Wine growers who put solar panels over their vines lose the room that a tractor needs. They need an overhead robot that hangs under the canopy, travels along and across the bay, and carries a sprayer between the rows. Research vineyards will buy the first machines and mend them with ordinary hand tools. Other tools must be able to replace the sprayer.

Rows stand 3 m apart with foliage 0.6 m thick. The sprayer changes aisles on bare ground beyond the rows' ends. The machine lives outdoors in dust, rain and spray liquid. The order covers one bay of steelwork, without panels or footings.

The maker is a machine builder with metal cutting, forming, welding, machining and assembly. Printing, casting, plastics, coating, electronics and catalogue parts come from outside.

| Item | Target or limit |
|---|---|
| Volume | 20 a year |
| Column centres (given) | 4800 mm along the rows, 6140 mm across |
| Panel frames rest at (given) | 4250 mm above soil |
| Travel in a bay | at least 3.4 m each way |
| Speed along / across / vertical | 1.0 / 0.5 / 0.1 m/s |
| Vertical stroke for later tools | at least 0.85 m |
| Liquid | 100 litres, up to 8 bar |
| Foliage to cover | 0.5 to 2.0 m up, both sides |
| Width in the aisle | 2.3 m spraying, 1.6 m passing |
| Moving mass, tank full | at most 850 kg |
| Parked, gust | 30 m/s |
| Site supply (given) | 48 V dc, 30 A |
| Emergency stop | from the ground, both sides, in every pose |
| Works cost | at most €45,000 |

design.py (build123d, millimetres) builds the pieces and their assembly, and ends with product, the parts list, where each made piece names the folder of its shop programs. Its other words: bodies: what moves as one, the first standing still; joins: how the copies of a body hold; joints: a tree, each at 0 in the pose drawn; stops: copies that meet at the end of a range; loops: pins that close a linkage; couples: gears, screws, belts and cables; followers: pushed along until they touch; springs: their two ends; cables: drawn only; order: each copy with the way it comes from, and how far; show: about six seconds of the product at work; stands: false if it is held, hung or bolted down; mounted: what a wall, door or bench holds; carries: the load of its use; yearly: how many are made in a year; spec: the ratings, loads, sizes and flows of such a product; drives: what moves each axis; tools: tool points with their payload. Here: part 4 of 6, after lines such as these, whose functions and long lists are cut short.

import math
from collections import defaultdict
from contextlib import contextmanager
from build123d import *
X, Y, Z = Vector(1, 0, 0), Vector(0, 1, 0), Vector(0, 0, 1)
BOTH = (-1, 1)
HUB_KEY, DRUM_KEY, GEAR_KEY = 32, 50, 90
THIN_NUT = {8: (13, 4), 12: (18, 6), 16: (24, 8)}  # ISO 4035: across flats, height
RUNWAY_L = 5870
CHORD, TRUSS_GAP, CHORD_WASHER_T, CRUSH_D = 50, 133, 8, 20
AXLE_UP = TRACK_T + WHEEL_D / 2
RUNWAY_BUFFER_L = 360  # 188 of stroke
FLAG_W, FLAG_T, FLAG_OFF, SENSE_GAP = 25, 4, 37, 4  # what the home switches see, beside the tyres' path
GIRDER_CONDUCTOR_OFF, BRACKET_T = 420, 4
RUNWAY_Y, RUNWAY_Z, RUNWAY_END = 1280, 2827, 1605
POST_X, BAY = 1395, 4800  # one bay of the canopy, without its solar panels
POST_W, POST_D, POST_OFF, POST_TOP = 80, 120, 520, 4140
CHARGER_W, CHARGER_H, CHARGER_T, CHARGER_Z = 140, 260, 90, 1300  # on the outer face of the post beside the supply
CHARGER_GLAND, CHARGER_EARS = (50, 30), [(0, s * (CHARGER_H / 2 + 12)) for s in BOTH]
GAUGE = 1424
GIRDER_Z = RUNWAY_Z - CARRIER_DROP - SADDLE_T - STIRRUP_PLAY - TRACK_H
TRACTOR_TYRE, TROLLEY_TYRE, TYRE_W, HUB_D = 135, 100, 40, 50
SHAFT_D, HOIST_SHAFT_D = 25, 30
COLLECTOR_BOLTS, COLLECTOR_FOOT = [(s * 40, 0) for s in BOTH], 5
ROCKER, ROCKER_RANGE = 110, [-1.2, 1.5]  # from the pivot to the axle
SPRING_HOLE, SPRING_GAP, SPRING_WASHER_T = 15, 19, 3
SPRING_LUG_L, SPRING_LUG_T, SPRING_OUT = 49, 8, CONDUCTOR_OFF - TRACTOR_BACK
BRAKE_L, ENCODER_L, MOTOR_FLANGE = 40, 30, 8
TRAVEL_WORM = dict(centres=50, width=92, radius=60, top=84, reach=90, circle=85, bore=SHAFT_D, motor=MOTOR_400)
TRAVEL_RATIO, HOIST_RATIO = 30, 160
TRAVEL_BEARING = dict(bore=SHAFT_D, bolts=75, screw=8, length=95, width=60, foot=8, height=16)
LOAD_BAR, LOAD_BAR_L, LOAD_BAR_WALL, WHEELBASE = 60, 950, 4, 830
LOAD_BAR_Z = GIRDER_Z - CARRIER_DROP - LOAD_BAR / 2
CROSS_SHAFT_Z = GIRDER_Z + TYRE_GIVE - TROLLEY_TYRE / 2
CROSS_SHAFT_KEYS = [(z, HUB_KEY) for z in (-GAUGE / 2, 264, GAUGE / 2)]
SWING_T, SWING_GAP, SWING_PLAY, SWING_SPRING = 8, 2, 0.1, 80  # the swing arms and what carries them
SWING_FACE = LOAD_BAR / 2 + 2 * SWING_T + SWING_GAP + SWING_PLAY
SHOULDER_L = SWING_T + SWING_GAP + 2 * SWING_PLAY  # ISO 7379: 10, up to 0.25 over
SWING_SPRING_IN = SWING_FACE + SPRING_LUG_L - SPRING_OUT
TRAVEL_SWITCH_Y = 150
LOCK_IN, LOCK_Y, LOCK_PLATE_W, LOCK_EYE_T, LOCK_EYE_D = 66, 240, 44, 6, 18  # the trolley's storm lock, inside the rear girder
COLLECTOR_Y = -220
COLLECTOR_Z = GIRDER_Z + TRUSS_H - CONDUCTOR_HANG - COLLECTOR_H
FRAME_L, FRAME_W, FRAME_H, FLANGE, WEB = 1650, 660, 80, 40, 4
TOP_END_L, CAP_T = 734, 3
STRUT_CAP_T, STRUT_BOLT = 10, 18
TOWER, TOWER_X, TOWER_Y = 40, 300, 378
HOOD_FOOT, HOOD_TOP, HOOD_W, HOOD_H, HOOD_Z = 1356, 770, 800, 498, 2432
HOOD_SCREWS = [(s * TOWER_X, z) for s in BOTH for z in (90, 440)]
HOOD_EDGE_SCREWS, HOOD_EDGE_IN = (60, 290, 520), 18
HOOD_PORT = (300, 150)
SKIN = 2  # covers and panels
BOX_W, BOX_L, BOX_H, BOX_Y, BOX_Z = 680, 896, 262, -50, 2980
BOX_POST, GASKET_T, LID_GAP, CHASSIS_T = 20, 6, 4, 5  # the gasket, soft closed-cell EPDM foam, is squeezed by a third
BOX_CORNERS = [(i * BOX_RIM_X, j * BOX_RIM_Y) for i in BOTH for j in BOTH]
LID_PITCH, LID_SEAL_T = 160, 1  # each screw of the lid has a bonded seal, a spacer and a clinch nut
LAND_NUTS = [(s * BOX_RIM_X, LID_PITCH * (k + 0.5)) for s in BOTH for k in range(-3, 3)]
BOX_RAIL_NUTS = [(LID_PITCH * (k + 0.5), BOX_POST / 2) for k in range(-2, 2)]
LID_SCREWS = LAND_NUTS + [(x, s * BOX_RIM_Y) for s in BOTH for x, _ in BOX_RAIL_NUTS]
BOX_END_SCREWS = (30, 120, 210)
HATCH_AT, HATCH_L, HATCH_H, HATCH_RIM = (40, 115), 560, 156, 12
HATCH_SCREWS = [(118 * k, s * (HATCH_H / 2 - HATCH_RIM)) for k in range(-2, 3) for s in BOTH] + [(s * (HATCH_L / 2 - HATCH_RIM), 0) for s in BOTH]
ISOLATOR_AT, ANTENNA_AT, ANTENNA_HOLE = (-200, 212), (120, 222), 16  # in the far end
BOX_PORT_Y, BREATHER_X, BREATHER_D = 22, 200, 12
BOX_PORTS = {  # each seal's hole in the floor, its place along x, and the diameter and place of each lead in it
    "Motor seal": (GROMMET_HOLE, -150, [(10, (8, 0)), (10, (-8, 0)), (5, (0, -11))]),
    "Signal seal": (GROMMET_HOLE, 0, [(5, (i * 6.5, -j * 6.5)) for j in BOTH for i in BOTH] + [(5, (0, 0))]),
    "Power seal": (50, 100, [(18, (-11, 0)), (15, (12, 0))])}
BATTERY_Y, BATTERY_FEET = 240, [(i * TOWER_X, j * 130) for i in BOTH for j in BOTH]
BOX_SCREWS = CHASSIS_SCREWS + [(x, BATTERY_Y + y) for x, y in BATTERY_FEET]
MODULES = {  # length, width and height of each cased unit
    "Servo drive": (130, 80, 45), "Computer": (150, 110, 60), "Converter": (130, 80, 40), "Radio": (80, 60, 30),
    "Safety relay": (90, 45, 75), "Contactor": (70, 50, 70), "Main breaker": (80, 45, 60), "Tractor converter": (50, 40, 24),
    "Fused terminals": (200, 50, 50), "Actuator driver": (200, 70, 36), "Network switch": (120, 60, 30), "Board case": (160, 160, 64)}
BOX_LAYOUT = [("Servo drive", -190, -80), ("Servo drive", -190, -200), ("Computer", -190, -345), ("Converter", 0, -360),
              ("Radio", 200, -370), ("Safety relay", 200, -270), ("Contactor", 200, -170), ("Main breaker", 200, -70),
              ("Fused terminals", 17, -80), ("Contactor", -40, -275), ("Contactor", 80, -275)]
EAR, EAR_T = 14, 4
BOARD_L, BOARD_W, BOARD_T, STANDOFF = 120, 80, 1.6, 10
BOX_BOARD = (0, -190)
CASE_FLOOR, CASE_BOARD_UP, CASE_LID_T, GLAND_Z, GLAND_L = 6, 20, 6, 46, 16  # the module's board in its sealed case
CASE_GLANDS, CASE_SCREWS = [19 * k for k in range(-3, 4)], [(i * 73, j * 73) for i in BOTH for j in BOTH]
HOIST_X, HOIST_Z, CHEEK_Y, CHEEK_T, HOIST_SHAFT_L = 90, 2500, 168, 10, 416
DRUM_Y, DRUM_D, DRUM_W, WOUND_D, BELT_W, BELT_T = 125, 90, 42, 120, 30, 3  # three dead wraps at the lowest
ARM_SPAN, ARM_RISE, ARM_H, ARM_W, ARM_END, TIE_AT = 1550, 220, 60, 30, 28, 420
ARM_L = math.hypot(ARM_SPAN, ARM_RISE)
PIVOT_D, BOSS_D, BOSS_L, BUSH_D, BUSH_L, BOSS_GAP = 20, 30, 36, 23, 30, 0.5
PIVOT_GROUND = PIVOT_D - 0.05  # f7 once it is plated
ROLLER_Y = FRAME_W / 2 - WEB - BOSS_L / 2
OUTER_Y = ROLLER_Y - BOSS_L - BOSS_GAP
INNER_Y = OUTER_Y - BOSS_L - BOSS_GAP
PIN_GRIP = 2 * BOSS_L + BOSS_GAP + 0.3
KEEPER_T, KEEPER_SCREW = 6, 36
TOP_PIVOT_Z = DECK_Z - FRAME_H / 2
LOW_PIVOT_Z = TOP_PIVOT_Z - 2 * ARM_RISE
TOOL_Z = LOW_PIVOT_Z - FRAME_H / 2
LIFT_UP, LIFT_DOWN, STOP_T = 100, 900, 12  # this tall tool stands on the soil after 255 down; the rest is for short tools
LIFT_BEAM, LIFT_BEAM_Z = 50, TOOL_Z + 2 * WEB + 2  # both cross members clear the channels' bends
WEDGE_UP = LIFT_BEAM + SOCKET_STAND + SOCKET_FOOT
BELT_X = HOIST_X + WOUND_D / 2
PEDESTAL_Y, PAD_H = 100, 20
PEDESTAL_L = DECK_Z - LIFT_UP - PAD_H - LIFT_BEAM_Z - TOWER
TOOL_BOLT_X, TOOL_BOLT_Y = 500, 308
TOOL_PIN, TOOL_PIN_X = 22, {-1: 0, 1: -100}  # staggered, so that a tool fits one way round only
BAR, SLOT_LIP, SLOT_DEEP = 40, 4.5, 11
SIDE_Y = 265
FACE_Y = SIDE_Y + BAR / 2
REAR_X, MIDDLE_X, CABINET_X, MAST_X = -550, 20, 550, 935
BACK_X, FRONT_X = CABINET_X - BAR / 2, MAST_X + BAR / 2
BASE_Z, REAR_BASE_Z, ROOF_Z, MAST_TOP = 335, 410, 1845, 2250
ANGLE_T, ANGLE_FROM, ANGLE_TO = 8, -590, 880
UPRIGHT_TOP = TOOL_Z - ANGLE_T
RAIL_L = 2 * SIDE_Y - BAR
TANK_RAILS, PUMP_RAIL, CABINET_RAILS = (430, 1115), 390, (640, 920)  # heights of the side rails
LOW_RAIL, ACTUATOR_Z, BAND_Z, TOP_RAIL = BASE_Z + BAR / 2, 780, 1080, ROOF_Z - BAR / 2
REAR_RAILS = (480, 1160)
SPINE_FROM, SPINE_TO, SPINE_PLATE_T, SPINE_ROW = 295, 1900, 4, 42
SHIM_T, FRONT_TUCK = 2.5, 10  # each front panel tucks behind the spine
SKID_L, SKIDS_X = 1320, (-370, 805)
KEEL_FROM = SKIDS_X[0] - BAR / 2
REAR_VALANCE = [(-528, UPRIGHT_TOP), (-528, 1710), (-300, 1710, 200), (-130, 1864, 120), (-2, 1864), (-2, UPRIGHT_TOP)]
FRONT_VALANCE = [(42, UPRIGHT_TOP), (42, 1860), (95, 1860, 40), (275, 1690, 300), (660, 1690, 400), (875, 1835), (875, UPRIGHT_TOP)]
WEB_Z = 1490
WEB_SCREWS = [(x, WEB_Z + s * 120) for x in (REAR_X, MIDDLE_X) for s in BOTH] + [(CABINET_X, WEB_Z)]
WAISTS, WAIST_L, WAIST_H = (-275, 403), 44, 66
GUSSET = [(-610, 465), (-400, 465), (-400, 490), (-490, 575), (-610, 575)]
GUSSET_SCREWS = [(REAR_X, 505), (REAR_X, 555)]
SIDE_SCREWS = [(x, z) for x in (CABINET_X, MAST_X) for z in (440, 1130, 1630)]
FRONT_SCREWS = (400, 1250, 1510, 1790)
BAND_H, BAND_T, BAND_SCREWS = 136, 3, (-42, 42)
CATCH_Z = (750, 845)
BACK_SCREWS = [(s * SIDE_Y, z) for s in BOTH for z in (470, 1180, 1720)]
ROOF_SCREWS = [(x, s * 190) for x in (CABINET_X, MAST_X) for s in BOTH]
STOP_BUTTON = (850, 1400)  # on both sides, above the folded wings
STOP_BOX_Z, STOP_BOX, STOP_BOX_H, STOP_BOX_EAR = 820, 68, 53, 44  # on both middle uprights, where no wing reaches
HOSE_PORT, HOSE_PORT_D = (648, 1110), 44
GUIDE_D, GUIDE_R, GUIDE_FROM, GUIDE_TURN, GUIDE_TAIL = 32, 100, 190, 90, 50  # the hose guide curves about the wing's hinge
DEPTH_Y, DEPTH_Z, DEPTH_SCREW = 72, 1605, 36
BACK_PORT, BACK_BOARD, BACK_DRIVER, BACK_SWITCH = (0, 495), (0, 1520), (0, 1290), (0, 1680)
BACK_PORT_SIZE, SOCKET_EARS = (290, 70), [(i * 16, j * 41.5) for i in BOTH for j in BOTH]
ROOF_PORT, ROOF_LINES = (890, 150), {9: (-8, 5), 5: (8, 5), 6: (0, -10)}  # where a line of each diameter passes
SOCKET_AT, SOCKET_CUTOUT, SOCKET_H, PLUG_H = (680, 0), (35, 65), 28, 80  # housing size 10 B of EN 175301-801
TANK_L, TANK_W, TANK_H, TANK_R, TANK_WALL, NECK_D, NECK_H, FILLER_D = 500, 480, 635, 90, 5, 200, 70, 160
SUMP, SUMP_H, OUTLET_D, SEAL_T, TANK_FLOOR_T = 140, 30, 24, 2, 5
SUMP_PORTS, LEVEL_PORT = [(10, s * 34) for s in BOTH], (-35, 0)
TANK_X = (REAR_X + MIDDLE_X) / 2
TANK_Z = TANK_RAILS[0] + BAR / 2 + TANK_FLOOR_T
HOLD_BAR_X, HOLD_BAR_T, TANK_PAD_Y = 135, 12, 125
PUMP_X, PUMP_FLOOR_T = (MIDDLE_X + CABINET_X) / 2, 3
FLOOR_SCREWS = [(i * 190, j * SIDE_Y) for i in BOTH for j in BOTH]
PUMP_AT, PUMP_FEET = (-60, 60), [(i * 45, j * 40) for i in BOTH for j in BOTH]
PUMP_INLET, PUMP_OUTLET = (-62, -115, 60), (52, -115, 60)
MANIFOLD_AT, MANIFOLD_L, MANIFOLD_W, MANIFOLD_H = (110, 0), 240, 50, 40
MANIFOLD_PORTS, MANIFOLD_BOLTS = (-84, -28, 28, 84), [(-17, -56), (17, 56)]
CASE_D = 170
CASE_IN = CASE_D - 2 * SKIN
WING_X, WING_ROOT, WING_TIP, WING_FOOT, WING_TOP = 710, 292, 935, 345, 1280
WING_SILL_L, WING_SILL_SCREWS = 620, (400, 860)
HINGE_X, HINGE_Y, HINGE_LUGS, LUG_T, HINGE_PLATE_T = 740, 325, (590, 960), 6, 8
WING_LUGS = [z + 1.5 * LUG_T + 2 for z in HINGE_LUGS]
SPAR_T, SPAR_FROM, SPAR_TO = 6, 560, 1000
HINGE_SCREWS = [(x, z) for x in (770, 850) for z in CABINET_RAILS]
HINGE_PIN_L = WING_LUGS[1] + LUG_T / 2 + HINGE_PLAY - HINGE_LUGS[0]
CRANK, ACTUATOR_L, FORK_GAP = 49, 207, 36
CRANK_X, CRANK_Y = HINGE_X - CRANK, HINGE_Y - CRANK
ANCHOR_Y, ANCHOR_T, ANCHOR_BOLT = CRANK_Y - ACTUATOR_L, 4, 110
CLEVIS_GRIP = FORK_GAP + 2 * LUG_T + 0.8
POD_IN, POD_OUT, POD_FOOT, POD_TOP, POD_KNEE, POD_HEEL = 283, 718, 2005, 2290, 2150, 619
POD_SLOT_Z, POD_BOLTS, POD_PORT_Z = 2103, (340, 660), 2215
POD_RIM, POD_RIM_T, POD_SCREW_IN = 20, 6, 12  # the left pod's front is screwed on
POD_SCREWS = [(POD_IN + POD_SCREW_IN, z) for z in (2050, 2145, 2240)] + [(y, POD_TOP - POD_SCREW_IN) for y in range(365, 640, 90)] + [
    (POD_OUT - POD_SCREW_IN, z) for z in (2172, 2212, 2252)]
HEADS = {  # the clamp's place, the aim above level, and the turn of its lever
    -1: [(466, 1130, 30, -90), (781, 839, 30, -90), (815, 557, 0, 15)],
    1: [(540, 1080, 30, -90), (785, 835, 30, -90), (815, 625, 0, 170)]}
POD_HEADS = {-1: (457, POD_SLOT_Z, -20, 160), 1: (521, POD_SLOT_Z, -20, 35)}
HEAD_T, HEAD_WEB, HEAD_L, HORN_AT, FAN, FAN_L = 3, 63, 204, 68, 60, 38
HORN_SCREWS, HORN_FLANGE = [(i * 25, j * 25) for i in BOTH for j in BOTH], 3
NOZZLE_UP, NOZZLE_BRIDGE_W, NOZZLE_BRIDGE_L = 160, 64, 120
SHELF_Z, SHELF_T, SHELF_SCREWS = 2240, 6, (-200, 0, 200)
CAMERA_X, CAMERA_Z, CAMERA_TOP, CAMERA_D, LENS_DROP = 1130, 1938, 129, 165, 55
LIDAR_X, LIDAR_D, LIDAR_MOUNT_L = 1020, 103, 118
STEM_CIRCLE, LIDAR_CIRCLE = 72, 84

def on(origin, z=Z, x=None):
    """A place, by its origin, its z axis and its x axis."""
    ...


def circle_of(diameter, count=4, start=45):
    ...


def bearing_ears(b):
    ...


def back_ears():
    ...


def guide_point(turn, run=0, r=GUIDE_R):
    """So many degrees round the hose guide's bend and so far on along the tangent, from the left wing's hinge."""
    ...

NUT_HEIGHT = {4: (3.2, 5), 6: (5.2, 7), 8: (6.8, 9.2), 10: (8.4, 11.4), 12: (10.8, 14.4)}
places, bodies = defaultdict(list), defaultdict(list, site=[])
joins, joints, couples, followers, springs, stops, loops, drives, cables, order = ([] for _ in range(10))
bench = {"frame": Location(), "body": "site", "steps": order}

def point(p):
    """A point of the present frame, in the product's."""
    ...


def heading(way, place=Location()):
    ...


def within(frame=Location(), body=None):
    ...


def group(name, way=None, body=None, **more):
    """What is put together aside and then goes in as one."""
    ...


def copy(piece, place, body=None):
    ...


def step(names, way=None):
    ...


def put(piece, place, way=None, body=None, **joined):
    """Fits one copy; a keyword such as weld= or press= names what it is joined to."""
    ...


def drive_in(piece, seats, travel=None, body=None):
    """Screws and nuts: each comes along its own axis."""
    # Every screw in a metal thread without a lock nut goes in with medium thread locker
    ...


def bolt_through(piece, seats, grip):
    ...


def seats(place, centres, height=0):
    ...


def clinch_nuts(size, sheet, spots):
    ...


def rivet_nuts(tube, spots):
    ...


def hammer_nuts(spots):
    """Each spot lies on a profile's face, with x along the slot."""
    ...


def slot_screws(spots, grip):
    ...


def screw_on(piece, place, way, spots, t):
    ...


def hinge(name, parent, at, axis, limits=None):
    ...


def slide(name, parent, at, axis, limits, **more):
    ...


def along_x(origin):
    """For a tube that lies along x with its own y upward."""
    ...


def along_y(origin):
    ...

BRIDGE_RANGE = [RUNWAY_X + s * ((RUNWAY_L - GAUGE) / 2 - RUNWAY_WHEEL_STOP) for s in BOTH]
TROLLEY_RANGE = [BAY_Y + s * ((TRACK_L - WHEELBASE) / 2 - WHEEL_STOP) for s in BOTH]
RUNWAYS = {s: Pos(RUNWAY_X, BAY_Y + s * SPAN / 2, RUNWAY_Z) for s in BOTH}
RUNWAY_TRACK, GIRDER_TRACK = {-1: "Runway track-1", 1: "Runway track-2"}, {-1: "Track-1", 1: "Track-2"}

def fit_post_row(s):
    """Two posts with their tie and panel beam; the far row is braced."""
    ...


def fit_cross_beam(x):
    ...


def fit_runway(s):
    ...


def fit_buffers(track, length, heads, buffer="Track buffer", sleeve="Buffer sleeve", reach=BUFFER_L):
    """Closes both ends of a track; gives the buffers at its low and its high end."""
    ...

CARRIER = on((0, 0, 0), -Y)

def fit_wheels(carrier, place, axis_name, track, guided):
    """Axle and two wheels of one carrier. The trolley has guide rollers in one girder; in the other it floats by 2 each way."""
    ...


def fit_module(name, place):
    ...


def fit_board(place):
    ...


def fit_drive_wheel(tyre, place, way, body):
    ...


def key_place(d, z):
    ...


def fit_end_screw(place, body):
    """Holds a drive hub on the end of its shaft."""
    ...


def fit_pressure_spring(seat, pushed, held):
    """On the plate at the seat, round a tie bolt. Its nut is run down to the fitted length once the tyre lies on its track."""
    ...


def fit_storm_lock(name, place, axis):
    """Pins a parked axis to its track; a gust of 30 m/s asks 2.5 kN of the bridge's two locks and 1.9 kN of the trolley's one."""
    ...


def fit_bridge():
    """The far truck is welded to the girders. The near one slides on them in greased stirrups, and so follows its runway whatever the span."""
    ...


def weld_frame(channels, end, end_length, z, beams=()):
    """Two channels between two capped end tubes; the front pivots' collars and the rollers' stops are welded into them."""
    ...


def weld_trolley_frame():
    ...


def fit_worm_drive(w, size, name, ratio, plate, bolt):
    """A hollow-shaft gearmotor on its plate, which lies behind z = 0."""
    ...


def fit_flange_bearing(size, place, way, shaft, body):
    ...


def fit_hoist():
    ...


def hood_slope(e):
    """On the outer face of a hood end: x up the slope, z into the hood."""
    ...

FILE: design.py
def fit_swing_arm(e, bar):
    """On the inner side of a load bar. A tie bolt hangs its free end from a spring on the shelf above."""
    name, inward, centre = "trolley rocker", X * -e, Vector(e * GAUGE / 2, 0, CROSS_SHAFT_Z)
    pivot, top = on(centre - Y * ROCKER, inward), LOAD_BAR_Z + LOAD_BAR / 2
    put("Pivot pad", pivot * Pos(0, 0, LOAD_BAR / 2), inward * 30, weld=bar)
    put("Spring shelf", on((centre.X, 0, top + SWING_T / 2), Z * -e, inward), Z * 30, weld=bar)
    tie = Pos(centre.X - e * SWING_SPRING_IN, SWING_SPRING, top)
    under = tie * on((0, 0, -SPRING_GAP - SPRING_LUG_T), -Z)
    with group("swing arm", inward * 100, name):
        arm = put("Swing arm", on(centre + inward * (SWING_FACE - SWING_T / 2), inward))
        put("Spring lug", tie * on((0, 0, -SPRING_GAP), -Z, -inward), inward * 30, weld=arm)
        put("Hinge bush", pivot * Pos(0, 0, SWING_FACE - SWING_T), inward * -15, press=arm)
    drive_in("Shoulder screw", [pivot * Pos(0, 0, LOAD_BAR / 2 + SWING_T + SHOULDER_L)], 30)
    put("Thin nut M12", tie * Pos(0, 0, -SPRING_GAP), [Z * 3, inward * 50], name)
    drive_in("Seat washer", [under], 10, name)
    drive_in("Bolt M12x160", [under * Pos(0, 0, SPRING_WASHER_T)], body=name)
    fit_pressure_spring(tie * Pos(0, 0, SWING_T), "trolley", name)
    switch = Pos(centre.X - e * FLAG_OFF, TRAVEL_SWITCH_Y, 0)
    put("Home switch", switch * Pos(0, 0, GIRDER_Z - FLAG_T - SENSE_GAP), Z * 50)
    put("Sensor nut", switch * Pos(0, 0, top + SWING_T), Z * 20)


def fit_travel():
    """To change a tyre, its bearing is unbolted, the end screws and the far collar are let off, and the cross shaft is drawn 42 out of the hub."""
    with within(on((TOWER_X + TOWER / 2 - SHOULDER_L + SWING_PLAY, 0, CROSS_SHAFT_Z), -X, -Y)):
        with group("travel drive", [Z * 30, Y * 150, Z * 100, Y * 300], "trolley rocker"):
            arm = put("Torque arm", Pos(0, 0, -SWING_T))
            put("Hinge bush", Pos(ROCKER, 0, -SWING_T), -Z * 15, press=arm)
            motor = fit_worm_drive(TRAVEL_WORM, "Travel", "cross shaft", TRAVEL_RATIO, SWING_T, "Bolt M8x20")
        drive_in("Shoulder screw", [Pos(ROCKER, 0, SWING_PLAY)], 30)
        hinge("trolley rocker", "trolley", (ROCKER, 0, -SWING_T / 2), -Z, ROCKER_RANGE)  # the cross shaft ties the torque arm to both swing arms
    for e in BOTH:
        end = put("Hood end", hood_slope(e), Z * 600)
        put("Grommet", hood_slope(e) * Pos(*HOOD_PORT), Plane(hood_slope(e)).z_dir * -20, snap=end)
    line = on((0, 0, CROSS_SHAFT_Z), X, -Y)
    with group("cross shaft", X * 1100, "cross shaft"):
        shaft = put("Cross shaft", line)
        put(f"Key {HUB_KEY}", line * key_place(SHAFT_D, CROSS_SHAFT_KEYS[1][0]), -Y * 20)
    wheels = {}
    for e in BOTH:
        x = e * GAUGE / 2
        bearing = on((x - e * SWING_FACE, 0, CROSS_SHAFT_Z), X * -e)
        hub = on((x + e * TYRE_W / 2, 0, CROSS_SHAFT_Z), X * -e, -Y)
        with within(body="trolley rocker"):
            fit_flange_bearing("Travel", bearing, X * (100 * e), shaft, "cross shaft")
        put("Hub spacer", hub * Pos(0, 0, TYRE_W), X * (80 * e), "cross shaft")
        put(f"Key {HUB_KEY}", line * key_place(SHAFT_D, x), -Y * 20, "cross shaft")
        with group("load bar", X * (120 * e)):
            bar = put("Load bar", on((x, 0, LOAD_BAR_Z), Y * e, X * -e))
            ends = {s: on((x, s * WHEELBASE / 2, GIRDER_Z), Z, Y * s) for s in BOTH}
            carriers = {s: put("Wheel carrier", ends[s] * CARRIER, Z * 50, weld=bar) for s in BOTH}
            if e < 0:
                shelf = on((x - GIRDER_CONDUCTOR_OFF, COLLECTOR_Y, COLLECTOR_Z), Z, Y)
                put("Collector bracket", shelf, -X * 50, weld=bar)
                lock = Pos(x + LOCK_IN, LOCK_Y, LOAD_BAR_Z + LOAD_BAR / 2)
                put("Lock bracket", lock, Z * 30, weld=bar)
            fit_swing_arm(e, bar)
            if e < 0:
                put("Collector", shelf, Z * 30)
                bolt_through("Cap screw M6x20", seats(shelf, COLLECTOR_BOLTS, COLLECTOR_FOOT), COLLECTOR_FOOT + BRACKET_T)
                fit_storm_lock("trolley storm pin", lock, "trolley")
            for s in BOTH:
                wheels[s] = fit_wheels(carriers[s], ends[s], "trolley", GIRDER_TRACK[e], e < 0)
            tyre = fit_drive_wheel("Trolley tyre", hub, -Z * 100, "cross shaft")
        drive_in("Cap screw M10x16", [Pos(x, i * FRAME_W / 2 + j * STRUT_BOLT, LOAD_BAR_Z - LOAD_BAR / 2 + LOAD_BAR_WALL) for i in BOTH for j in BOTH], 80)
        drive_in("Bolt M8x16", seats(bearing, bearing_ears(TRAVEL_BEARING), TRAVEL_BEARING["foot"]), body="trolley rocker")
        fit_end_screw(hub, "cross shaft")
    followers.append({"joint": "trolley rocker", "between": [tyre, GIRDER_TRACK[1]], "toward": 1})
    couples.append({"follows": "cross shaft", "drive": "trolley", "between": [GIRDER_TRACK[1], tyre], "friction": True})
    # 1.27 N m, 30:1 at 74 %, on 100 mm tyres that grip with 1560 N dry and 780 N wet; the servo drive's current limit sets the peak
    drives.append({"joint": "trolley", "by": motor, "rated": 560, "peak": 1000, "speed": 500, "brake": True})
    return wheels


def fit_hood_sides():
    for s in BOTH:
        with group("hood side", Y * (60 * s)):
            side = put("Hood side", on((0, s * HOOD_W / 2, HOOD_Z), Y * -s, X * s))
            clinch_nuts(5, side, [hood_slope(e) * Pos(d, e * s * (HOOD_W / 2 - HOOD_EDGE_IN), 2 * SKIN) for e in BOTH for d in HOOD_EDGE_SCREWS])
        drive_in("Button screw M6x16", [on((x, s * HOOD_W / 2, HOOD_Z + z), Y * s) for x, z in HOOD_SCREWS])
    drive_in("Button screw M5x12", [hood_slope(e) * on((d, s * (HOOD_W / 2 - HOOD_EDGE_IN), 0), -Z) for e in BOTH for s in BOTH for d in HOOD_EDGE_SCREWS])


def fit_hatch_end():
    end = put("Hatch end", Location())
    with within(Pos(*HATCH_AT)):
        clinch_nuts(5, end, [on((x, y, 0), -Z) for x, y in HATCH_SCREWS])
        put("Box hatch", Pos(0, 0, SKIN), Z * 20)
        drive_in("Button screw M5x12", seats(Location(), HATCH_SCREWS, 2 * SKIN))


def fit_switch_end():
    put("Box end", Location())
    put("Isolator handle", Pos(*ISOLATOR_AT, SKIN), Z * 20)
    put("Isolator", Pos(*ISOLATOR_AT, SKIN), -Z * 20)
    put("Antenna", Pos(*ANTENNA_AT, SKIN), Z * 20)
    drive_in("Antenna nut", [on((*ANTENNA_AT, 0), -Z)], 20)


def fit_control_box():
    with within(Pos(0, BOX_Y, BOX_Z)):
        with group("control box", Z * 100):
            body = put("Box body", Location())
            clinch_nuts(5, body, [on((x, y, BOX_H - SKIN), -Z) for x, y in LAND_NUTS])
            for s in BOTH:
                posts = [put("Box post", Pos(x, y, 0), Y * (50 * s), weld=body) for x, y in BOX_CORNERS if y * s > 0]
                with within(on((0, s * BOX_L / 2, BOX_H), -Z, X * s)), group("box rail", -Y * 50):
                    rail = put("Box rail", Location(), weld=[body, *posts])  # TIG; the seams in the land are welded tight and dressed flush
                    clinch_nuts(5, rail, seats(Location(), BOX_RAIL_NUTS, SKIN))
            for seal, (_, x, _) in BOX_PORTS.items():
                put(seal, Pos(x, BOX_PORT_Y, SKIN / 2), Z * 20, snap=body)
            put("Breather", on((BREATHER_X, BOX_PORT_Y, 0), -Z), -Z * 20)
            drive_in("Sensor nut", [Pos(BREATHER_X, BOX_PORT_Y, SKIN)], 20)
        put("Chassis plate", Pos(0, 0, SKIN), Z * 300)
        put("Battery", Pos(0, BATTERY_Y, SKIN), Z * 300)
        deck = Pos(0, 0, SKIN + CHASSIS_T)
        drive_in("Cap screw M6x20", seats(deck, BOX_SCREWS))
        for name, x, y in BOX_LAYOUT:
            fit_module(name, deck * Pos(x, y))
        fit_board(deck * Pos(*BOX_BOARD))
        for s, fit_end in zip(BOTH, (fit_hatch_end, fit_switch_end)):
            end = on((0, s * BOX_L / 2, 0), Y * s, X * -s)
            with within(end), group("box end", Z * 80):  # ends and hatch lie on a bead of sealant
                fit_end()
            drive_in("Button screw M5x12", seats(end, [(x, z) for x, y in BOX_CORNERS if y > 0 for z in BOX_END_SCREWS], SKIN))
        top = BOX_H + LID_GAP + SKIN
        put("Lid gasket", Pos(0, 0, BOX_H + (LID_GAP - GASKET_T) / 2), Z * 50)  # at its free thickness; land and lid press it in alike
        drive_in("Lid spacer", seats(Location(), LID_SCREWS, BOX_H), 10)
        put("Box lid", on((0, 0, top), -Z), Z * 50)
        drive_in("Bonded seal", seats(Location(), LID_SCREWS, top), 10)
        drive_in("Button screw M5x16", seats(Location(), LID_SCREWS, top + LID_SEAL_T))


ARM_PAIRS = {  # centre height, half width, and the sign of the slope
    "upper outer arms": (TOP_PIVOT_Z - ARM_RISE / 2, OUTER_Y, 1), "upper inner arms": (TOP_PIVOT_Z - ARM_RISE / 2, INNER_Y, -1),
    "lower outer arms": (LOW_PIVOT_Z + ARM_RISE / 2, OUTER_Y, 1), "lower inner arms": (LOW_PIVOT_Z + ARM_RISE / 2, INNER_Y, -1)}
KNEE_Z = TOP_PIVOT_Z - ARM_RISE


def arm_way(slope):
    return Vector(ARM_SPAN, 0, slope * ARM_RISE) / ARM_L


def fit_arm_pair(name, way):
    z, half, slope = ARM_PAIRS[name]
    with group("arm pair", way, name), within(on((0, 0, z), arm_way(slope), Y.cross(arm_way(slope)))):
        arms = [put("Scissor arm", Pos(0, -half, 0))]
        ties = [put("Outer tie" if half == OUTER_Y else "Inner tie", on((0, 0, s * TIE_AT), Y), Y * 30, weld=arms[0]) for s in BOTH]
        arms.append(put("Scissor arm", Pos(0, half, 0), Y * 30, weld=ties))
        eyes = [(on((0, s * half, k * ARM_L / 2), Y * s), s, arm) for s, arm in zip(BOTH, arms) for k in (-1, 0, 1)]
        bosses = [put("Pivot boss", eye, Y * (40 * s), weld=arm) for eye, s, arm in eyes]
        for (eye, s, _), boss in zip(eyes, bosses):
            put("Pivot bush", eye * Pos(0, 0, BOSS_L / 2 - BUSH_L), Y * (40 * s), press=boss)  # flush: the ram stops on the boss


def fit_scissor_pins(x, z, body):
    for s in BOTH:
        with within(on((x, s * (INNER_Y - BOSS_L / 2), z), Y * -s, arm_way(-1) * (-1 if x > 0 else 1)), body):
            with group("pin", Z * 90):
                pin = put("Scissor pin", Location())
                put("Keeper plate", Location(), Z * 20, weld=pin)
            drive_in("Button screw M5x16", [Pos(KEEPER_SCREW, 0, KEEPER_T)])
            put("Circlip 20", on((0, 0, -PIN_GRIP), -Z), -Z * 10, snap=pin)


def fit_pivot_shaft(x, z, body, collar_y=None):
    """A front shaft is locked in the frame's own collars; loose collars keep the arms and rollers in line."""
    out = Z if z > KNEE_Z else -Z
    loose = [Vector(x, s * collar_y, z) for s in BOTH if collar_y]
    for centre in loose:
        put("Shaft collar", on(centre, Y, out), out * 80, body)
    put("Pivot shaft", on((x, 0, z), Y), Y * 680, body)
    welded = [Vector(x, s * ROLLER_Y, z) for s in BOTH if x > 0]
    drive_in("Set screw M8x10", [on(centre + out * (PIVOT_GROUND / 2 + 10), out) for centre in welded + loose], 60, body)


def fit_belt_socket():
    """Its rod hangs the lifting beam, whose underside is z = 0, on two nuts; they also even out the two belts."""
    heel = Pos(0, 0, WEDGE_UP)
    with group("belt socket", Z * 100):
        step([copy("Belt socket", heel), copy("Belt wedge", heel)])
        drive_in("Thin nut M12", [on((0, 0, LIFT_BEAM + THIN_NUT[12][1]), -Z)], 100)
    drive_in("Chord washer", [on((0, 0, 0), -Z)], 50)
    drive_in("Lock nut M12", [on((0, 0, -CHORD_WASHER_T), -Z)], 40)
    drive_in("Thin nut M12", [on((0, 0, -CHORD_WASHER_T - NUT_HEIGHT[12][1]), -Z)], 25)


def fit_lift():
    front, rear = ARM_SPAN / 2, -ARM_SPAN / 2
    with group("scissor", -Z * 300):
        fit_arm_pair("upper outer arms", None)
        fit_arm_pair("upper inner arms", arm_way(-1) * 1700)
        fit_scissor_pins(0, KNEE_Z + ARM_RISE / 2, "upper inner arms")
        with group("lower stage", -Z * 200):
            fit_arm_pair("lower outer arms", None)
            fit_arm_pair("lower inner arms", arm_way(-1) * 1700)
            fit_scissor_pins(0, KNEE_Z - ARM_RISE / 2, "lower inner arms")
        fit_scissor_pins(rear, KNEE_Z, "lower inner arms")
        fit_scissor_pins(front, KNEE_Z, "upper inner arms")
    rollers = [put("Scissor roller", on((rear, s * ROLLER_Y, TOP_PIVOT_Z), Y), [Y * (-s * (BOSS_L + BOSS_GAP)), -Z * 100], "upper inner arms") for s in BOTH]
    fit_pivot_shaft(front, TOP_PIVOT_Z, "trolley")
    fit_pivot_shaft(rear, TOP_PIVOT_Z, "upper inner arms", OUTER_Y)
    socket_x = BELT_X + BELT_T / 2
    with group("lower frame", -Z * 500, "lift"):
        lifting = put("Lifting beam", along_y((socket_x, 0, LIFT_BEAM_Z + LIFT_BEAM / 2)))
        beam = put("Pedestal beam", on((TOWER_X, 0, LIFT_BEAM_Z + TOWER / 2), Y), Z * 50)
        weld_frame(["Lower channel", "Left lower channel"], "Lower end tube", FRAME_W - 2 * CAP_T, LOW_PIVOT_Z, [lifting, beam])
        feet = [Pos(TOWER_X, s * PEDESTAL_Y, LIFT_BEAM_Z + TOWER) for s in BOTH]
        for foot in feet:
            put("Pedestal", foot, Z * 50, weld=beam)
        pads = drive_in("Lift buffer", [foot * Pos(0, 0, PEDESTAL_L) for foot in feet], 20)
        for s in BOTH:
            put("Scissor roller", on((rear, s * ROLLER_Y, LOW_PIVOT_Z), Y), Y * (-50 * s), "lower outer arms")
            with within(Pos(socket_x, s * DRUM_Y, LIFT_BEAM_Z)):
                fit_belt_socket()
    fit_pivot_shaft(front, LOW_PIVOT_Z, "lift", OUTER_Y)
    fit_pivot_shaft(rear, LOW_PIVOT_Z, "lower outer arms", INNER_Y)
    for s in BOTH:
        bench["steps"].append({"put": [copy("Belt end", Pos(socket_x, s * DRUM_Y, LIFT_BEAM_Z + WEDGE_UP), "lift")], "in_place": "threaded"})
    hinge("upper outer arms", "trolley", (front, 0, TOP_PIVOT_Z), -Y)
    hinge("upper inner arms", "upper outer arms", (0, 0, KNEE_Z + ARM_RISE / 2), Y)
    hinge("lower outer arms", "upper inner arms", (front, 0, KNEE_Z), -Y)
    hinge("lower inner arms", "upper outer arms", (rear, 0, KNEE_Z), Y)
    loops.extend([
        {"between": ["trolley", "upper inner arms"], "type": "slot", "at": [rear, 0, TOP_PIVOT_Z], "axis": [0, 1, 0], "along": [1, 0, 0]},
        {"between": ["lower outer arms", "lower inner arms"], "at": [0, 0, KNEE_Z - ARM_RISE / 2], "axis": [0, 1, 0]},
        {"between": ["lift", "lower inner arms"], "at": [front, 0, LOW_PIVOT_Z], "axis": [0, 1, 0]},
        {"between": ["lift", "lower outer arms"], "type": "slot", "at": [rear, 0, LOW_PIVOT_Z], "axis": [0, 1, 0], "along": [1, 0, 0]}])
    stops.extend([{"joint": "lift", "at": -LIFT_DOWN, "between": [rollers[0], "Roller stop-1"]}, {"joint": "lift", "at": LIFT_UP, "between": [pads[0], "Deck tube-2"]}])
    # The belts wind on themselves, from 105 across at the lowest to 122 at the highest; the ratio is that of this pose
    couples.append({"follows": "drum", "drive": "lift", "ratio": 360 / (math.pi * WOUND_D), "cable": True})


def side_sheet(s, corner, t, y=FACE_Y):
    """A sheet drawn in x and z, lying on the outside of the plane at s * y."""
    return on((corner[0], s * y + (t if s > 0 else 0), corner[1]), -Y)


def side_spots(s, centres, slot_way=Z):
    return [on((x, s * FACE_Y, z), Y * s, slot_way) for x, z in centres]


def front_spots(centres, slot_way=Z):
    return [on((FRONT_X, y, z), X, slot_way) for y, z in centres]


def sunk(centre, way):
    """The seat of a screw on the floor of a profile's slot."""
    return on(Vector(centre) + way * (BAR / 2 - SLOT_DEEP), way)


CROSS_RAILS = [("Drilled rail", x, LOW_RAIL) for x in (MIDDLE_X, CABINET_X, MAST_X)] + [("Anchor rail", CABINET_X, ACTUATOR_Z)] + [
    ("Rail", REAR_X, z) for z in REAR_RAILS] + [("Rail", CABINET_X, TOP_RAIL), ("Rail", MAST_X, BAND_Z), ("Rail", MAST_X, TOP_RAIL)]


def fit_side_frame(s):
    y = s * SIDE_Y
    put("Rear upright", Pos(REAR_X, y, REAR_BASE_Z))
    for piece, heights, start, end, post in (("Tank rail", TANK_RAILS, REAR_X, MIDDLE_X, "Middle upright"),
                                            ("Rail", [PUMP_RAIL], MIDDLE_X, CABINET_X, "Cabinet upright"),
                                            ("Cabinet rail", CABINET_RAILS, CABINET_X, MAST_X, "Mast")):
        step([copy(piece, along_x((start + BAR / 2, y, z))) for z in heights], X * 50)
        drive_in("Cap screw M8x50", [sunk((start, y, z), -X) for z in heights], 65)
        put(post, Pos(end, y, BASE_Z), X * 50)
        drive_in("Cap screw M8x50", [sunk((end, y, z), X) for z in heights], 65)


def fit_module_frame():
    for s in BOTH:
        with group("side frame", Y * (100 * s)):
            fit_side_frame(s)
        if s < 0:
            step([copy(piece, along_y((x, -RAIL_L / 2, z))) for piece, x, z in CROSS_RAILS], Y * 50)
        drive_in("Cap screw M8x50", [sunk((x, s * SIDE_Y, z), Y * s) for _, x, z in CROSS_RAILS], 65)
    grip = 2 * BAR - SLOT_DEEP
    put("Keel", along_x((KEEL_FROM, 0, BASE_Z - BAR / 2)), -Z * 50)
    put("Cabinet floor", Pos(BACK_X, 0, BASE_Z + BAR), X * 450)
    for x in (MIDDLE_X, CABINET_X, MAST_X):
        bolt_through("Cap screw M8x80", [sunk((x, s * BAR / 2, BASE_Z - BAR / 2), -Z) for s in BOTH], grip + (SKIN if x > MIDDLE_X else 0))
    for x in SKIDS_X:
        put("Skid", along_y((x, -SKID_L / 2, BASE_Z - 1.5 * BAR)), -Z * 50)
        bolt_through("Cap screw M8x80", [sunk((x, s * BAR / 2, BASE_Z - 1.5 * BAR), -Z) for s in BOTH], grip)
    put("Anchor plate", Pos(CABINET_X, 0, ACTUATOR_Z + BAR / 2), Z * 30)
    put("Anchor plate", Pos(CABINET_X, 0, ACTUATOR_Z - BAR / 2 - ANCHOR_T), -Z * 30)
    bolt_through("Cap screw M8x60", [Pos(CABINET_X, s * ANCHOR_BOLT, ACTUATOR_Z + BAR / 2 + ANCHOR_T) for s in BOTH], BAR + 2 * ANCHOR_T)


PUMP_DECK = Pos(PUMP_X, 0, PUMP_RAIL + BAR / 2 + PUMP_FLOOR_T)
MANIFOLD = PUMP_DECK * Pos(*MANIFOLD_AT, MANIFOLD_H / 2)


def fit_liquid():
    floor = Pos(TANK_X, 0, TANK_Z - TANK_FLOOR_T)
    screw_on("Tank floor", floor, Y * 600, seats(floor, FLOOR_SCREWS), TANK_FLOOR_T)
    bars = [Pos(TANK_X + s * HOLD_BAR_X, 0, TANK_RAILS[1] + BAR / 2) for s in BOTH]
    with group("tank", Z * 1600), within(Pos(TANK_X, 0, TANK_Z)):
        tank = put("Tank", Location())
        for piece, (x, y) in zip(("Tank outlet", "Tank return", "Level sensor"), (*SUMP_PORTS, LEVEL_PORT)):
            put("Bulkhead seal", Pos(x, y, -SUMP_H - SEAL_T), -Z * 20)
            put(piece, Pos(x, y, -SUMP_H - 0.8 * SEAL_T), -Z * 30)
            put("Bulkhead nut", Pos(x, y, TANK_WALL - SUMP_H), Z * 760)  # through the filler
        put("Tank lid", Pos(0, 0, TANK_H + NECK_H), Z * 40, clamp=tank)
    for bar in bars:
        ends = seats(bar, [(0, s * SIDE_Y) for s in BOTH])
        hammer_nuts(ends)
        with group("hold bar", Z * 100), within(bar):  # the pads are screwed down onto the tank, however tall it comes from the mould
            put("Hold bar", Location())
            for s in BOTH:
                drive_in("Thin nut M8", [on((0, s * TANK_PAD_Y, 0), -Z)], 10)
                put("Tank pad", Pos(0, s * TANK_PAD_Y, TANK_Z + TANK_H - bar.position.Z), -Z * 40)
                drive_in("Lock nut M8", [Pos(0, s * TANK_PAD_Y, HOLD_BAR_T)], 30)
        slot_screws(ends, HOLD_BAR_T)
    floor = PUMP_DECK * Pos(0, 0, -PUMP_FLOOR_T)
    hammer_nuts(seats(floor, FLOOR_SCREWS))
    with group("pump set", [Z * 20, Y * 600]):
        put("Pump floor", floor)
        with within(PUMP_DECK * Pos(*PUMP_AT)):
            put("Pump", Location(), Z * 50)
            bolt_through("Cap screw M6x20", seats(Location(), PUMP_FEET, 6), 6 + PUMP_FLOOR_T)
            put("Strainer", on(PUMP_INLET, -X), -X * 20)
            put("Hose tail", on(PUMP_OUTLET, X), X * 20)
        with within(MANIFOLD):
            put("Manifold", Location(), Z * 50)
            bolt_through("Cap screw M6x55", seats(Location(), MANIFOLD_BOLTS, MANIFOLD_H / 2), MANIFOLD_H + PUMP_FLOOR_T)
            put("Hose tail", on((0, -MANIFOLD_L / 2, 0), -Y), -Y * 20)
            put("Screw plug", on((0, MANIFOLD_L / 2, 0), Y), Y * 20)
            for piece, y in zip(("Section valve", "Pressure sensor", "Regulator", "Section valve"), MANIFOLD_PORTS):
                put(piece, Pos(0, y, MANIFOLD_H / 2), Z * 20)
    slot_screws(seats(floor, FLOOR_SCREWS), PUMP_FLOOR_T)


def fit_actuator_pin(x, y, body):
    top, inward = ACTUATOR_Z + FORK_GAP / 2 + LUG_T, Y * (-y / 4)
    pin = put("Actuator pin", Pos(x, y, top), [Z * 60, inward], body)
    put("Circlip 8", on((x, y, top - CLEVIS_GRIP), -Z), [-Z * 10, inward], body, snap=pin)


SIDE_NAME = {-1: "right", 1: "left"}

def fit_cabinet_shell():
    spots = [on((BACK_X, y, z), -X, Z) for y, z in BACK_SCREWS]
    hammer_nuts(spots)
    with group("cabinet back", -X * 30):
        sheet = put("Cabinet back", on((BACK_X - SKIN, 0, BASE_Z), X))
        clinch_nuts(4, sheet, [on((BACK_X - SKIN, y, z), -X) for y, z in back_ears()])
        put("Port grommet", on((BACK_X - SKIN, *BACK_PORT), X), X * 20, snap=sheet)
    slot_screws(spots, SKIN)
    with within(on((BACK_X, *BACK_BOARD), X)):
        lid = Pos(0, 0, MODULES["Board case"][2])
        fit_module("Board case", Location())
        fit_board(Pos(0, CASE_BOARD_UP, CASE_FLOOR))
        put("Board case lid", lid, Z * 30)
        drive_in("Cap screw M4x16", seats(lid, CASE_SCREWS, CASE_LID_T))
    fit_module("Actuator driver", on((BACK_X, *BACK_DRIVER), X))
    fit_module("Network switch", on((BACK_X, *BACK_SWITCH), X))
    spots = [on((x, y, ROOF_Z), Z, Y) for x, y in ROOF_SCREWS]
    hammer_nuts(spots)
    with group("cabinet roof", Z * 500):
        roof = put("Cabinet roof", Pos(BACK_X, 0, ROOF_Z))
        clinch_nuts(4, roof, seats(on((*SOCKET_AT, ROOF_Z), -Z), SOCKET_EARS))
    slot_screws(spots, SKIN)
    put("Tool socket", Pos(*SOCKET_AT, ROOF_Z + SKIN), Z * 30)
    drive_in("Cap screw M4x8", seats(Pos(*SOCKET_AT, ROOF_Z + SKIN), SOCKET_EARS, EAR_T))
    for s in BOTH:
        out = Y * (50 * s)
        put("Roof seal", on((ROOF_PORT[0], s * ROOF_PORT[1], ROOF_Z + SKIN / 2), Z * s), Z * 20, snap=roof)
        hammer_nuts(side_spots(s, HINGE_SCREWS, X))
        hammer_nuts(side_spots(s, WEB_SCREWS))
        screw_on("Cabinet side", side_sheet(s, (BACK_X, BASE_Z), SKIN), out, side_spots(s, SIDE_SCREWS), SKIN)
        button = side_spots(s, [STOP_BUTTON])[0] * Pos(0, 0, SKIN)
        put("Stop button", button, out)
        put("Stop contacts", button, [-out, Z * 100])
        box, *ears = side_spots(s, [(MIDDLE_X, STOP_BOX_Z + k * STOP_BOX_EAR) for k in (0, -1, 1)])
        hammer_nuts(ears)
        step([copy("Stop box", box), copy("Stop box button", box * Pos(0, 0, STOP_BOX_H))], out)
        slot_screws(ears, EAR_T)
        with group("diamond web", out):
            web = put("Diamond web", side_sheet(s, (0, WEB_Z), 3))
            for x in WAISTS:
                put("Waist plate", side_sheet(s, (x, WEB_Z), 3, FACE_Y + 3), out, weld=web)
        slot_screws(side_spots(s, WEB_SCREWS), 3)
        screw_on("Gusset", side_sheet(s, GUSSET[0], 3), out, side_spots(s, GUSSET_SCREWS), 3)


def fit_cabinet_front():
    levels = (LOW_RAIL, BAND_Z, TOP_RAIL)
    through = front_spots([(s * BAR / 2, z) for z in levels for s in BOTH], Y)
    hammer_nuts(through)
    step([copy("Spine shim", on((FRONT_X, 0, z), X)) for z in levels], X * 20)
    put("Spine", on((FRONT_X + SHIM_T + BAR / 2, 0, SPINE_FROM), Z, Y), X * 50)
    with within(Pos(SHIM_T + BAR, 0, 0)):
        for z in levels:
            screw_on("Spine plate", on((FRONT_X, 0, z), X), X * 20, front_spots([(s * BAR / 2, z + k * SPINE_ROW) for s in BOTH for k in BOTH]), SPINE_PLATE_T)
        drive_in("Cap screw M6x55", [spot * Pos(0, 0, SPINE_PLATE_T) for spot in through])
    for s in BOTH:
        edge = front_spots([(s * SIDE_Y, z) for z in FRONT_SCREWS])
        straps = front_spots([(s * SIDE_Y, z) for z in (*CATCH_Z, *[BAND_Z + d for d in BAND_SCREWS])])
        hammer_nuts(edge + straps)
        with group("cabinet front", [Y * (s * (FRONT_TUCK + 2)), X * 60]):
            put("Cabinet front", case_sheet(s, FRONT_X, (0, BASE_Z)))
            eye = on((FRONT_X, s * DEPTH_Y, DEPTH_Z), X)
            put("Depth sensor", eye, -X * 20)
            drive_in("Button screw M4x8", seats(eye, [(0, k * DEPTH_SCREW) for k in BOTH], SKIN))
        slot_screws(edge, SKIN)
        put("Front band", on((FRONT_X + SKIN, s * SIDE_Y, BAND_Z), X, Y * s), X * 20)
        step([copy("Front catch", on((FRONT_X + SKIN, s * SIDE_Y, z), X, Y * s)) for z in CATCH_Z], X * 20)
        slot_screws(straps, SKIN + BAND_T)


def head_place(s, front, head):
    y, z, aim, _ = head
    return on((front - CASE_D / 2, s * y, z), Vector(0, s * math.cos(math.radians(aim)), math.sin(math.radians(aim))))


def fit_head(s, front, head):
    """A nozzle between two air horns, clamped between the plates of a wing or a pod."""
    with within(head_place(s, front, head)), group("spray head", Z * 250):
        carrier = put("Head carrier", Location())
        clinch_nuts(6, carrier, [on((e * (CASE_IN / 2 - HEAD_T), 0, 0), X * -e) for e in BOTH])
        bridge = put("Nozzle bridge", Pos(0, 0, HEAD_WEB), Z * 30, weld=carrier)
        put("Spray shield", on((-NOZZLE_BRIDGE_L / 2, 0, NOZZLE_UP - 40), -X, Z), -X * 20, weld=bridge)
        put("Hose grommet", Pos(0, 0, HEAD_WEB - HEAD_T), -Z * 20, snap=carrier)
        put("Nozzle", Pos(0, 0, NOZZLE_UP), Z * 40)
        for e in BOTH:
            with within(on((0, e * HORN_AT, HEAD_WEB), Z, X * e)):
                put("Fan", Pos(0, 0, -HEAD_T), -Z * 90)
                put("Air horn", Location(), Z * 120)
                bolt_through("Cap screw M4x50", seats(Location(), HORN_SCREWS, HORN_FLANGE), HORN_FLANGE + HEAD_T + FAN_L)
    y, z, _, lever = head
    drive_in("Clamp lever", [on((front, s * y, z), X) * Rot(0, 0, lever), on((front - CASE_D, s * y, z), -X, -Z)], 14)


def case_sheet(s, x, corner, t=SKIN):
    """A sheet drawn in distance from the middle and height, filling x to x + t."""
    return on((x + (0 if s > 0 else t), s * corner[0], corner[1]), X * s, Y * s)


def fit_wing(s):
    wing, case, ram = (f"{SIDE_NAME[s]} {part}" for part in ("wing", "actuator", "actuator rod"))
    out, y, corner = Y * s, s * HINGE_Y, (WING_ROOT, WING_FOOT)
    with group("hinge plate", out * 50):
        plate = put("Hinge plate", side_sheet(s, (HINGE_X, HINGE_LUGS[0]), HINGE_PLATE_T, FACE_Y + SKIN))
        for z in HINGE_LUGS:
            put("Fixed lug", on((HINGE_X, y, z + LUG_T / 2), Z * -s), out * 30, weld=plate)
    slot_screws(side_spots(s, HINGE_SCREWS, X), SKIN + HINGE_PLATE_T)
    anchor = on((CRANK_X, s * ANCHOR_Y, ACTUATOR_Z), out)
    actuator = [copy("Actuator case", anchor, case), copy("Actuator rod", anchor, ram)]
    step(actuator, [out * -3, X * 60, out * -50, X * 300])
    tail = guide_point(0, -100) - guide_point(0)
    folded = {"at": [HINGE_X, y, ACTUATOR_Z], "axis": [0, 0, -s], "angle": GUIDE_TURN}
    with group("wing", Vector(tail.X, s * tail.Y), wing, turn=folded):  # hung on folded, with the hose guide's tail in its port
        band = put("Wing band", case_sheet(s, WING_X - CASE_D / 2, corner, 0))
        spar = put("Wing spar", on((WING_X - SKIN, s * (WING_ROOT + SKIN), (SPAR_FROM + SPAR_TO) / 2), Z * -s, -X), out * 30, weld=band)
        axis = on((HINGE_X, y, HOSE_PORT[1]), Z * s)
        guide = put("Hose guide", axis, Vector(-tail.X, -s * tail.Y), weld=band)
        for k in BOTH:
            put("Crank lug", on((CRANK_X, s * CRANK_Y, ACTUATOR_Z + k * (FORK_GAP + LUG_T) / 2), Z * -s), out * -30, weld=spar)
        put("Wing plate", case_sheet(s, WING_X - CASE_D, corner), -X * 30, weld=band)
        put("Wing plate", case_sheet(s, WING_X - SKIN, corner), X * 30, weld=[band, spar])
        lugs = [put("Wing lug", on((HINGE_X, y, z), Z * -s), X * 30, weld=spar) for z in WING_LUGS]
        for z, lug in zip(HINGE_LUGS, lugs):
            put("Hinge bush", Pos(HINGE_X, y, z + LUG_T + 2), -Z * 15, press=lug)
        with within(axis):
            for turn, run in ((0, -GUIDE_TAIL), (GUIDE_TURN, GUIDE_TAIL)):
                mouth = guide_point(turn, run)
                put("Guide grommet", on(mouth, mouth - guide_point(turn), Z), (mouth - guide_point(turn)) / 2, press=guide)
        sill_x = WING_X - CASE_D + SKIN + BAR
        spots = [on((sill_x + BAR / 2, s * at, WING_FOOT + SKIN), -Z, Y) for at in WING_SILL_SCREWS]
        with group("sill", [Z * 10, out * 700]):
            put("Wing sill", on((sill_x, s * (WING_TIP - 5), WING_FOOT + SKIN + BAR / 2), -out))
            hammer_nuts(spots)
        slot_screws(spots, SKIN)
        for head in HEADS[s]:
            fit_head(s, WING_X, head)
    put("Hinge pin", Pos(HINGE_X, y, HINGE_LUGS[0]), Z * 400)
    for end in (on((HINGE_X, y, HINGE_LUGS[0]), -Z), Pos(HINGE_X, y, HINGE_LUGS[0] + HINGE_PIN_L)):
        drive_in("Pin washer", [end], 10)
        drive_in("Button screw M6x12", [end * Pos(0, 0, 1.6)])
    fit_actuator_pin(CRANK_X, s * ANCHOR_Y, "lift")
    fit_actuator_pin(CRANK_X, s * CRANK_Y, wing)
    hinge(wing, "lift", (HINGE_X, y, ACTUATOR_Z), Z * -s, [0, 90])
    hinge(case, "lift", anchor.position, Z)
    slide(ram, case, anchor.position, out, [-1, 99])
    loops.append({"between": [ram, wing], "at": [CRANK_X, s * CRANK_Y, ACTUATOR_Z], "axis": [0, 0, 1]})
    # 1500 N on a lever of 49 mm at least; it has no brake, but a screw that locks itself
    drives.append({"joint": wing, "by": actuator, "rated": 73, "peak": 73, "speed": 10, "brake": True})


def fit_top_angle(s):
    with group("top angle", [Z * 30, Y * (100 * s)]):
        angle = put(f"{SIDE_NAME[s].title()} top angle", Pos(0, s * TOOL_BOLT_Y, UPRIGHT_TOP))
        for piece, shape in (("Rear valance", REAR_VALANCE), ("Front valance", FRONT_VALANCE)):
            put(piece, side_sheet(s, shape[0], SKIN, FACE_Y + 6), -Z * 30, weld=angle)
        put("Locating pin", Pos(TOOL_PIN_X[s], s * TOOL_BOLT_Y, TOOL_Z), Z * 30)
        drive_in("Button screw M8x20", [on((TOOL_PIN_X[s], s * TOOL_BOLT_Y, UPRIGHT_TOP), -Z)])
    drive_in("Cap screw M8x25", [Pos(x, s * SIDE_Y, TOOL_Z) for x in (REAR_X, MIDDLE_X, CABINET_X)])


def fit_pods_and_sensors():
    z, corner = MAST_TOP + BAR / 2, (POD_IN, POD_FOOT)
    put("Pod beam", along_y((MAST_X, 10 - POD_OUT, z)), Z * 50)
    drive_in("Cap screw M8x50", [sunk((MAST_X, s * SIDE_Y, z), Z) for s in BOTH], 65)
    for s in BOTH:
        with group("pod", X * 50):
            band = put("Pod band", case_sheet(s, FRONT_X + CASE_D / 2, corner, 0))
            put("Pod back", case_sheet(s, FRONT_X, corner), -X * 30, weld=band)
            front = case_sheet(s, FRONT_X + CASE_D - SKIN, corner)
            if s < 0:
                put("Pod front", front, X * 30, weld=band)
            else:
                put("Pod rim", front * Pos(0, 0, -POD_RIM_T), X * 30, weld=band)
                put("Pod cover", front, X * 30)
                drive_in("Button screw M5x12", [on((FRONT_X + CASE_D, *centre), X) for centre in POD_SCREWS])
            put("Grommet", on((FRONT_X + CASE_D / 2, s * POD_IN, POD_PORT_Z), Y * s), Y * (-20 * s), snap=band)
        drive_in("Large washer", [on((FRONT_X + SKIN, s * y, z), X) for y in POD_BOLTS], 20)
        bolt_through("Cap screw M8x45", [sunk((MAST_X, s * y, z), -X) for y in POD_BOLTS], BAR - SLOT_DEEP + SKIN + 2)
        fit_head(s, FRONT_X + CASE_D, POD_HEADS[s])
    shelf = screw_on("Sensor shelf", Pos(FRONT_X, 0, SHELF_Z), X * 250, front_spots([(y, z) for y in SHELF_SCREWS], Y), SHELF_T)
    put("Shelf grommet", Pos(CAMERA_X, 0, SHELF_Z), Z * 20, snap=shelf)
    foot = Pos(LIDAR_X, 0, SHELF_Z - LIDAR_MOUNT_L)
    with group("lidar", -Z * 30):
        put("Lidar mount", foot)
        step([copy("Lidar", foot), copy("Lidar window", foot * Pos(0, 0, -54))], -Z * 20)
        drive_in("Pin washer", [foot * Pos(0, 0, 6)], 140)
        drive_in("Button screw M6x16", [foot * Pos(0, 0, 7.6)], 140)
    drive_in("Tapping screw", seats(Pos(LIDAR_X, 0, SHELF_Z + SHELF_T), circle_of(LIDAR_CIRCLE, 3, 0)), 20)
    with group("camera", -Z * 30):
        put("Camera stem", Pos(CAMERA_X, 0, CAMERA_Z + CAMERA_TOP))
        dome = Pos(CAMERA_X, 0, CAMERA_Z)
        housing, turret, lens = copy("Camera housing", dome), copy("Camera turret", dome, "camera pan"), copy("Camera lens", dome, "camera tilt")
        step([housing, turret, lens], -Z * 30)
    drive_in("Button screw M5x16", seats(Pos(CAMERA_X, 0, SHELF_Z + SHELF_T), circle_of(STEM_CIRCLE, 3, 0)))
    hinge("camera pan", "lift", dome.position, Z, [-175, 175])
    hinge("camera tilt", "camera pan", dome.position - Z * LENS_DROP, Y, [0, 90])
    drives.append({"joint": "camera pan", "by": [housing, turret], "rated": 0.5, "peak": 1, "speed": 60})
    drives.append({"joint": "camera tilt", "by": [turret, lens], "rated": 0.3, "peak": 0.6, "speed": 60})


slide("bridge", "site", (0, RUNWAY_Y, RUNWAY_Z + AXLE_UP), X, BRIDGE_RANGE)
slide("trolley", "bridge", (GAUGE / 2, 0, GIRDER_Z + AXLE_UP), Y, TROLLEY_RANGE)
slide("lift", "trolley", (BELT_X, 0, HOIST_Z), Z, [-LIFT_DOWN, LIFT_UP])

for side in BOTH:
    fit_post_row(side)
for post_x in (POST_X, POST_X - BAY):
    fit_cross_beam(post_x)
for side in BOTH:
    fit_runway(side)
put("Supply plug", on((POST_X + 420, RUNWAY_Y + POST_OFF - 130, 28), (1, -1, 0), Z), Z * 100)
charger_seat = along_y((POST_X, RUNWAY_Y + POST_OFF + POST_D / 2, CHARGER_Z))
rivet_nuts("Post-4", seats(charger_seat, CHARGER_EARS))
put("Site charger", charger_seat, Y * 50)
drive_in("Button screw M6x16", seats(charger_seat, CHARGER_EARS, EAR_T))
with group("bridge", X * 2600, "bridge"):
    with group("trolley", body="trolley"):
        weld_trolley_frame()
        fit_hoist()
        fit_lift()
        trolley_wheels = fit_travel()
        fit_hood_sides()
        fit_control_box()
    bridge_wheels = fit_bridge()
for side in BOTH:
    runway_buffers = fit_buffers(RUNWAYS[side], RUNWAY_L, side, "Runway buffer", "Runway buffer sleeve", RUNWAY_BUFFER_L)
stops.extend({"joint": "bridge", "at": at, "between": [bridge_wheels[g][0], buffer]} for g, at, buffer in zip(BOTH, BRIDGE_RANGE, runway_buffers))
with group("module", [-Z * 100, X * 1600], "lift"):
    fit_module_frame()
    fit_liquid()
    fit_cabinet_shell()
    for side in BOTH:
        fit_wing(side)
        fit_top_angle(side)
    fit_cabinet_front()
    fit_pods_and_sensors()
with within(body="lift"):
    bolt_through("Bolt M12x30", [on((i * TOOL_BOLT_X, j * TOOL_BOLT_Y, UPRIGHT_TOP), -Z) for i in BOTH for j in BOTH], ANGLE_T + WEB)
    put("Tool plug", Pos(*SOCKET_AT, ROOF_Z + SKIN + SOCKET_H), [Z * 135, Y * 500])


# ---------------------------------------------------------------- cables, hoses and belts

# Plugs, the clamp on each hose tail, and the ties that relieve each cable beside its grommets are not drawn
POWER, SIGNAL, SERVO, HOSE = "black rubber", "grey rubber", "orange rubber", "black rubber"


def port(piece, k, at, way=Z, run=40):
    """A terminal of a copy, and a point straight out from it."""
    return [(places[piece][k] * Pos(Vector(at) + way * d)).position for d in (0, run)]


def socket(piece, k, at, rise):
    """A socket of a cased unit or a board; the lead turns at that height over the mounting face."""
    if piece == "IO board":
        return port(piece, k, (*at, BOARD_T + 9), Z, rise - STANDOFF - BOARD_T - 9)
    _, width, height = MODULES[piece]
    return port(piece, k, (at, width / 2 - 8, height + 8), Z, rise - height - 8)


def motor_port(size, k, m):
    return port(f"{size} motor encoder", k, (0, 0, m["stator"] + BRAKE_L + ENCODER_L + 14), Z, 45)


def gate(place, offset, before, after):
    """Straight through a grommet."""
    return [(place * Pos(*offset, z)).position for z in (before, after)]


def lay(d, finish, *route):
    """Rounds the corners of a route to over three diameters; a name is the body that carries it from there on."""
    corners = []
    for item in route:
        if isinstance(item, str):
            body = item
        else:
            corners.append((body, Vector(item)))
    ways = [(b - a).normalized() for (_, a), (_, b) in zip(corners, corners[1:])]
    through = [(*corners[0], ways[0])]
    for (body, corner), u, v in zip(corners[1:], ways, ways[1:]):
        cut = max(3.3 * d * math.tan(math.radians(u.get_angle(v)) / 2), d)
        through += [(body, corner - u * cut, u), (body, corner + v * cut, v)]
    through.append((*corners[-1], ways[-1]))
    cables.append({"d": d, "finish": finish, "through": [[body, point(p), heading(way)] for body, p, way in through]})
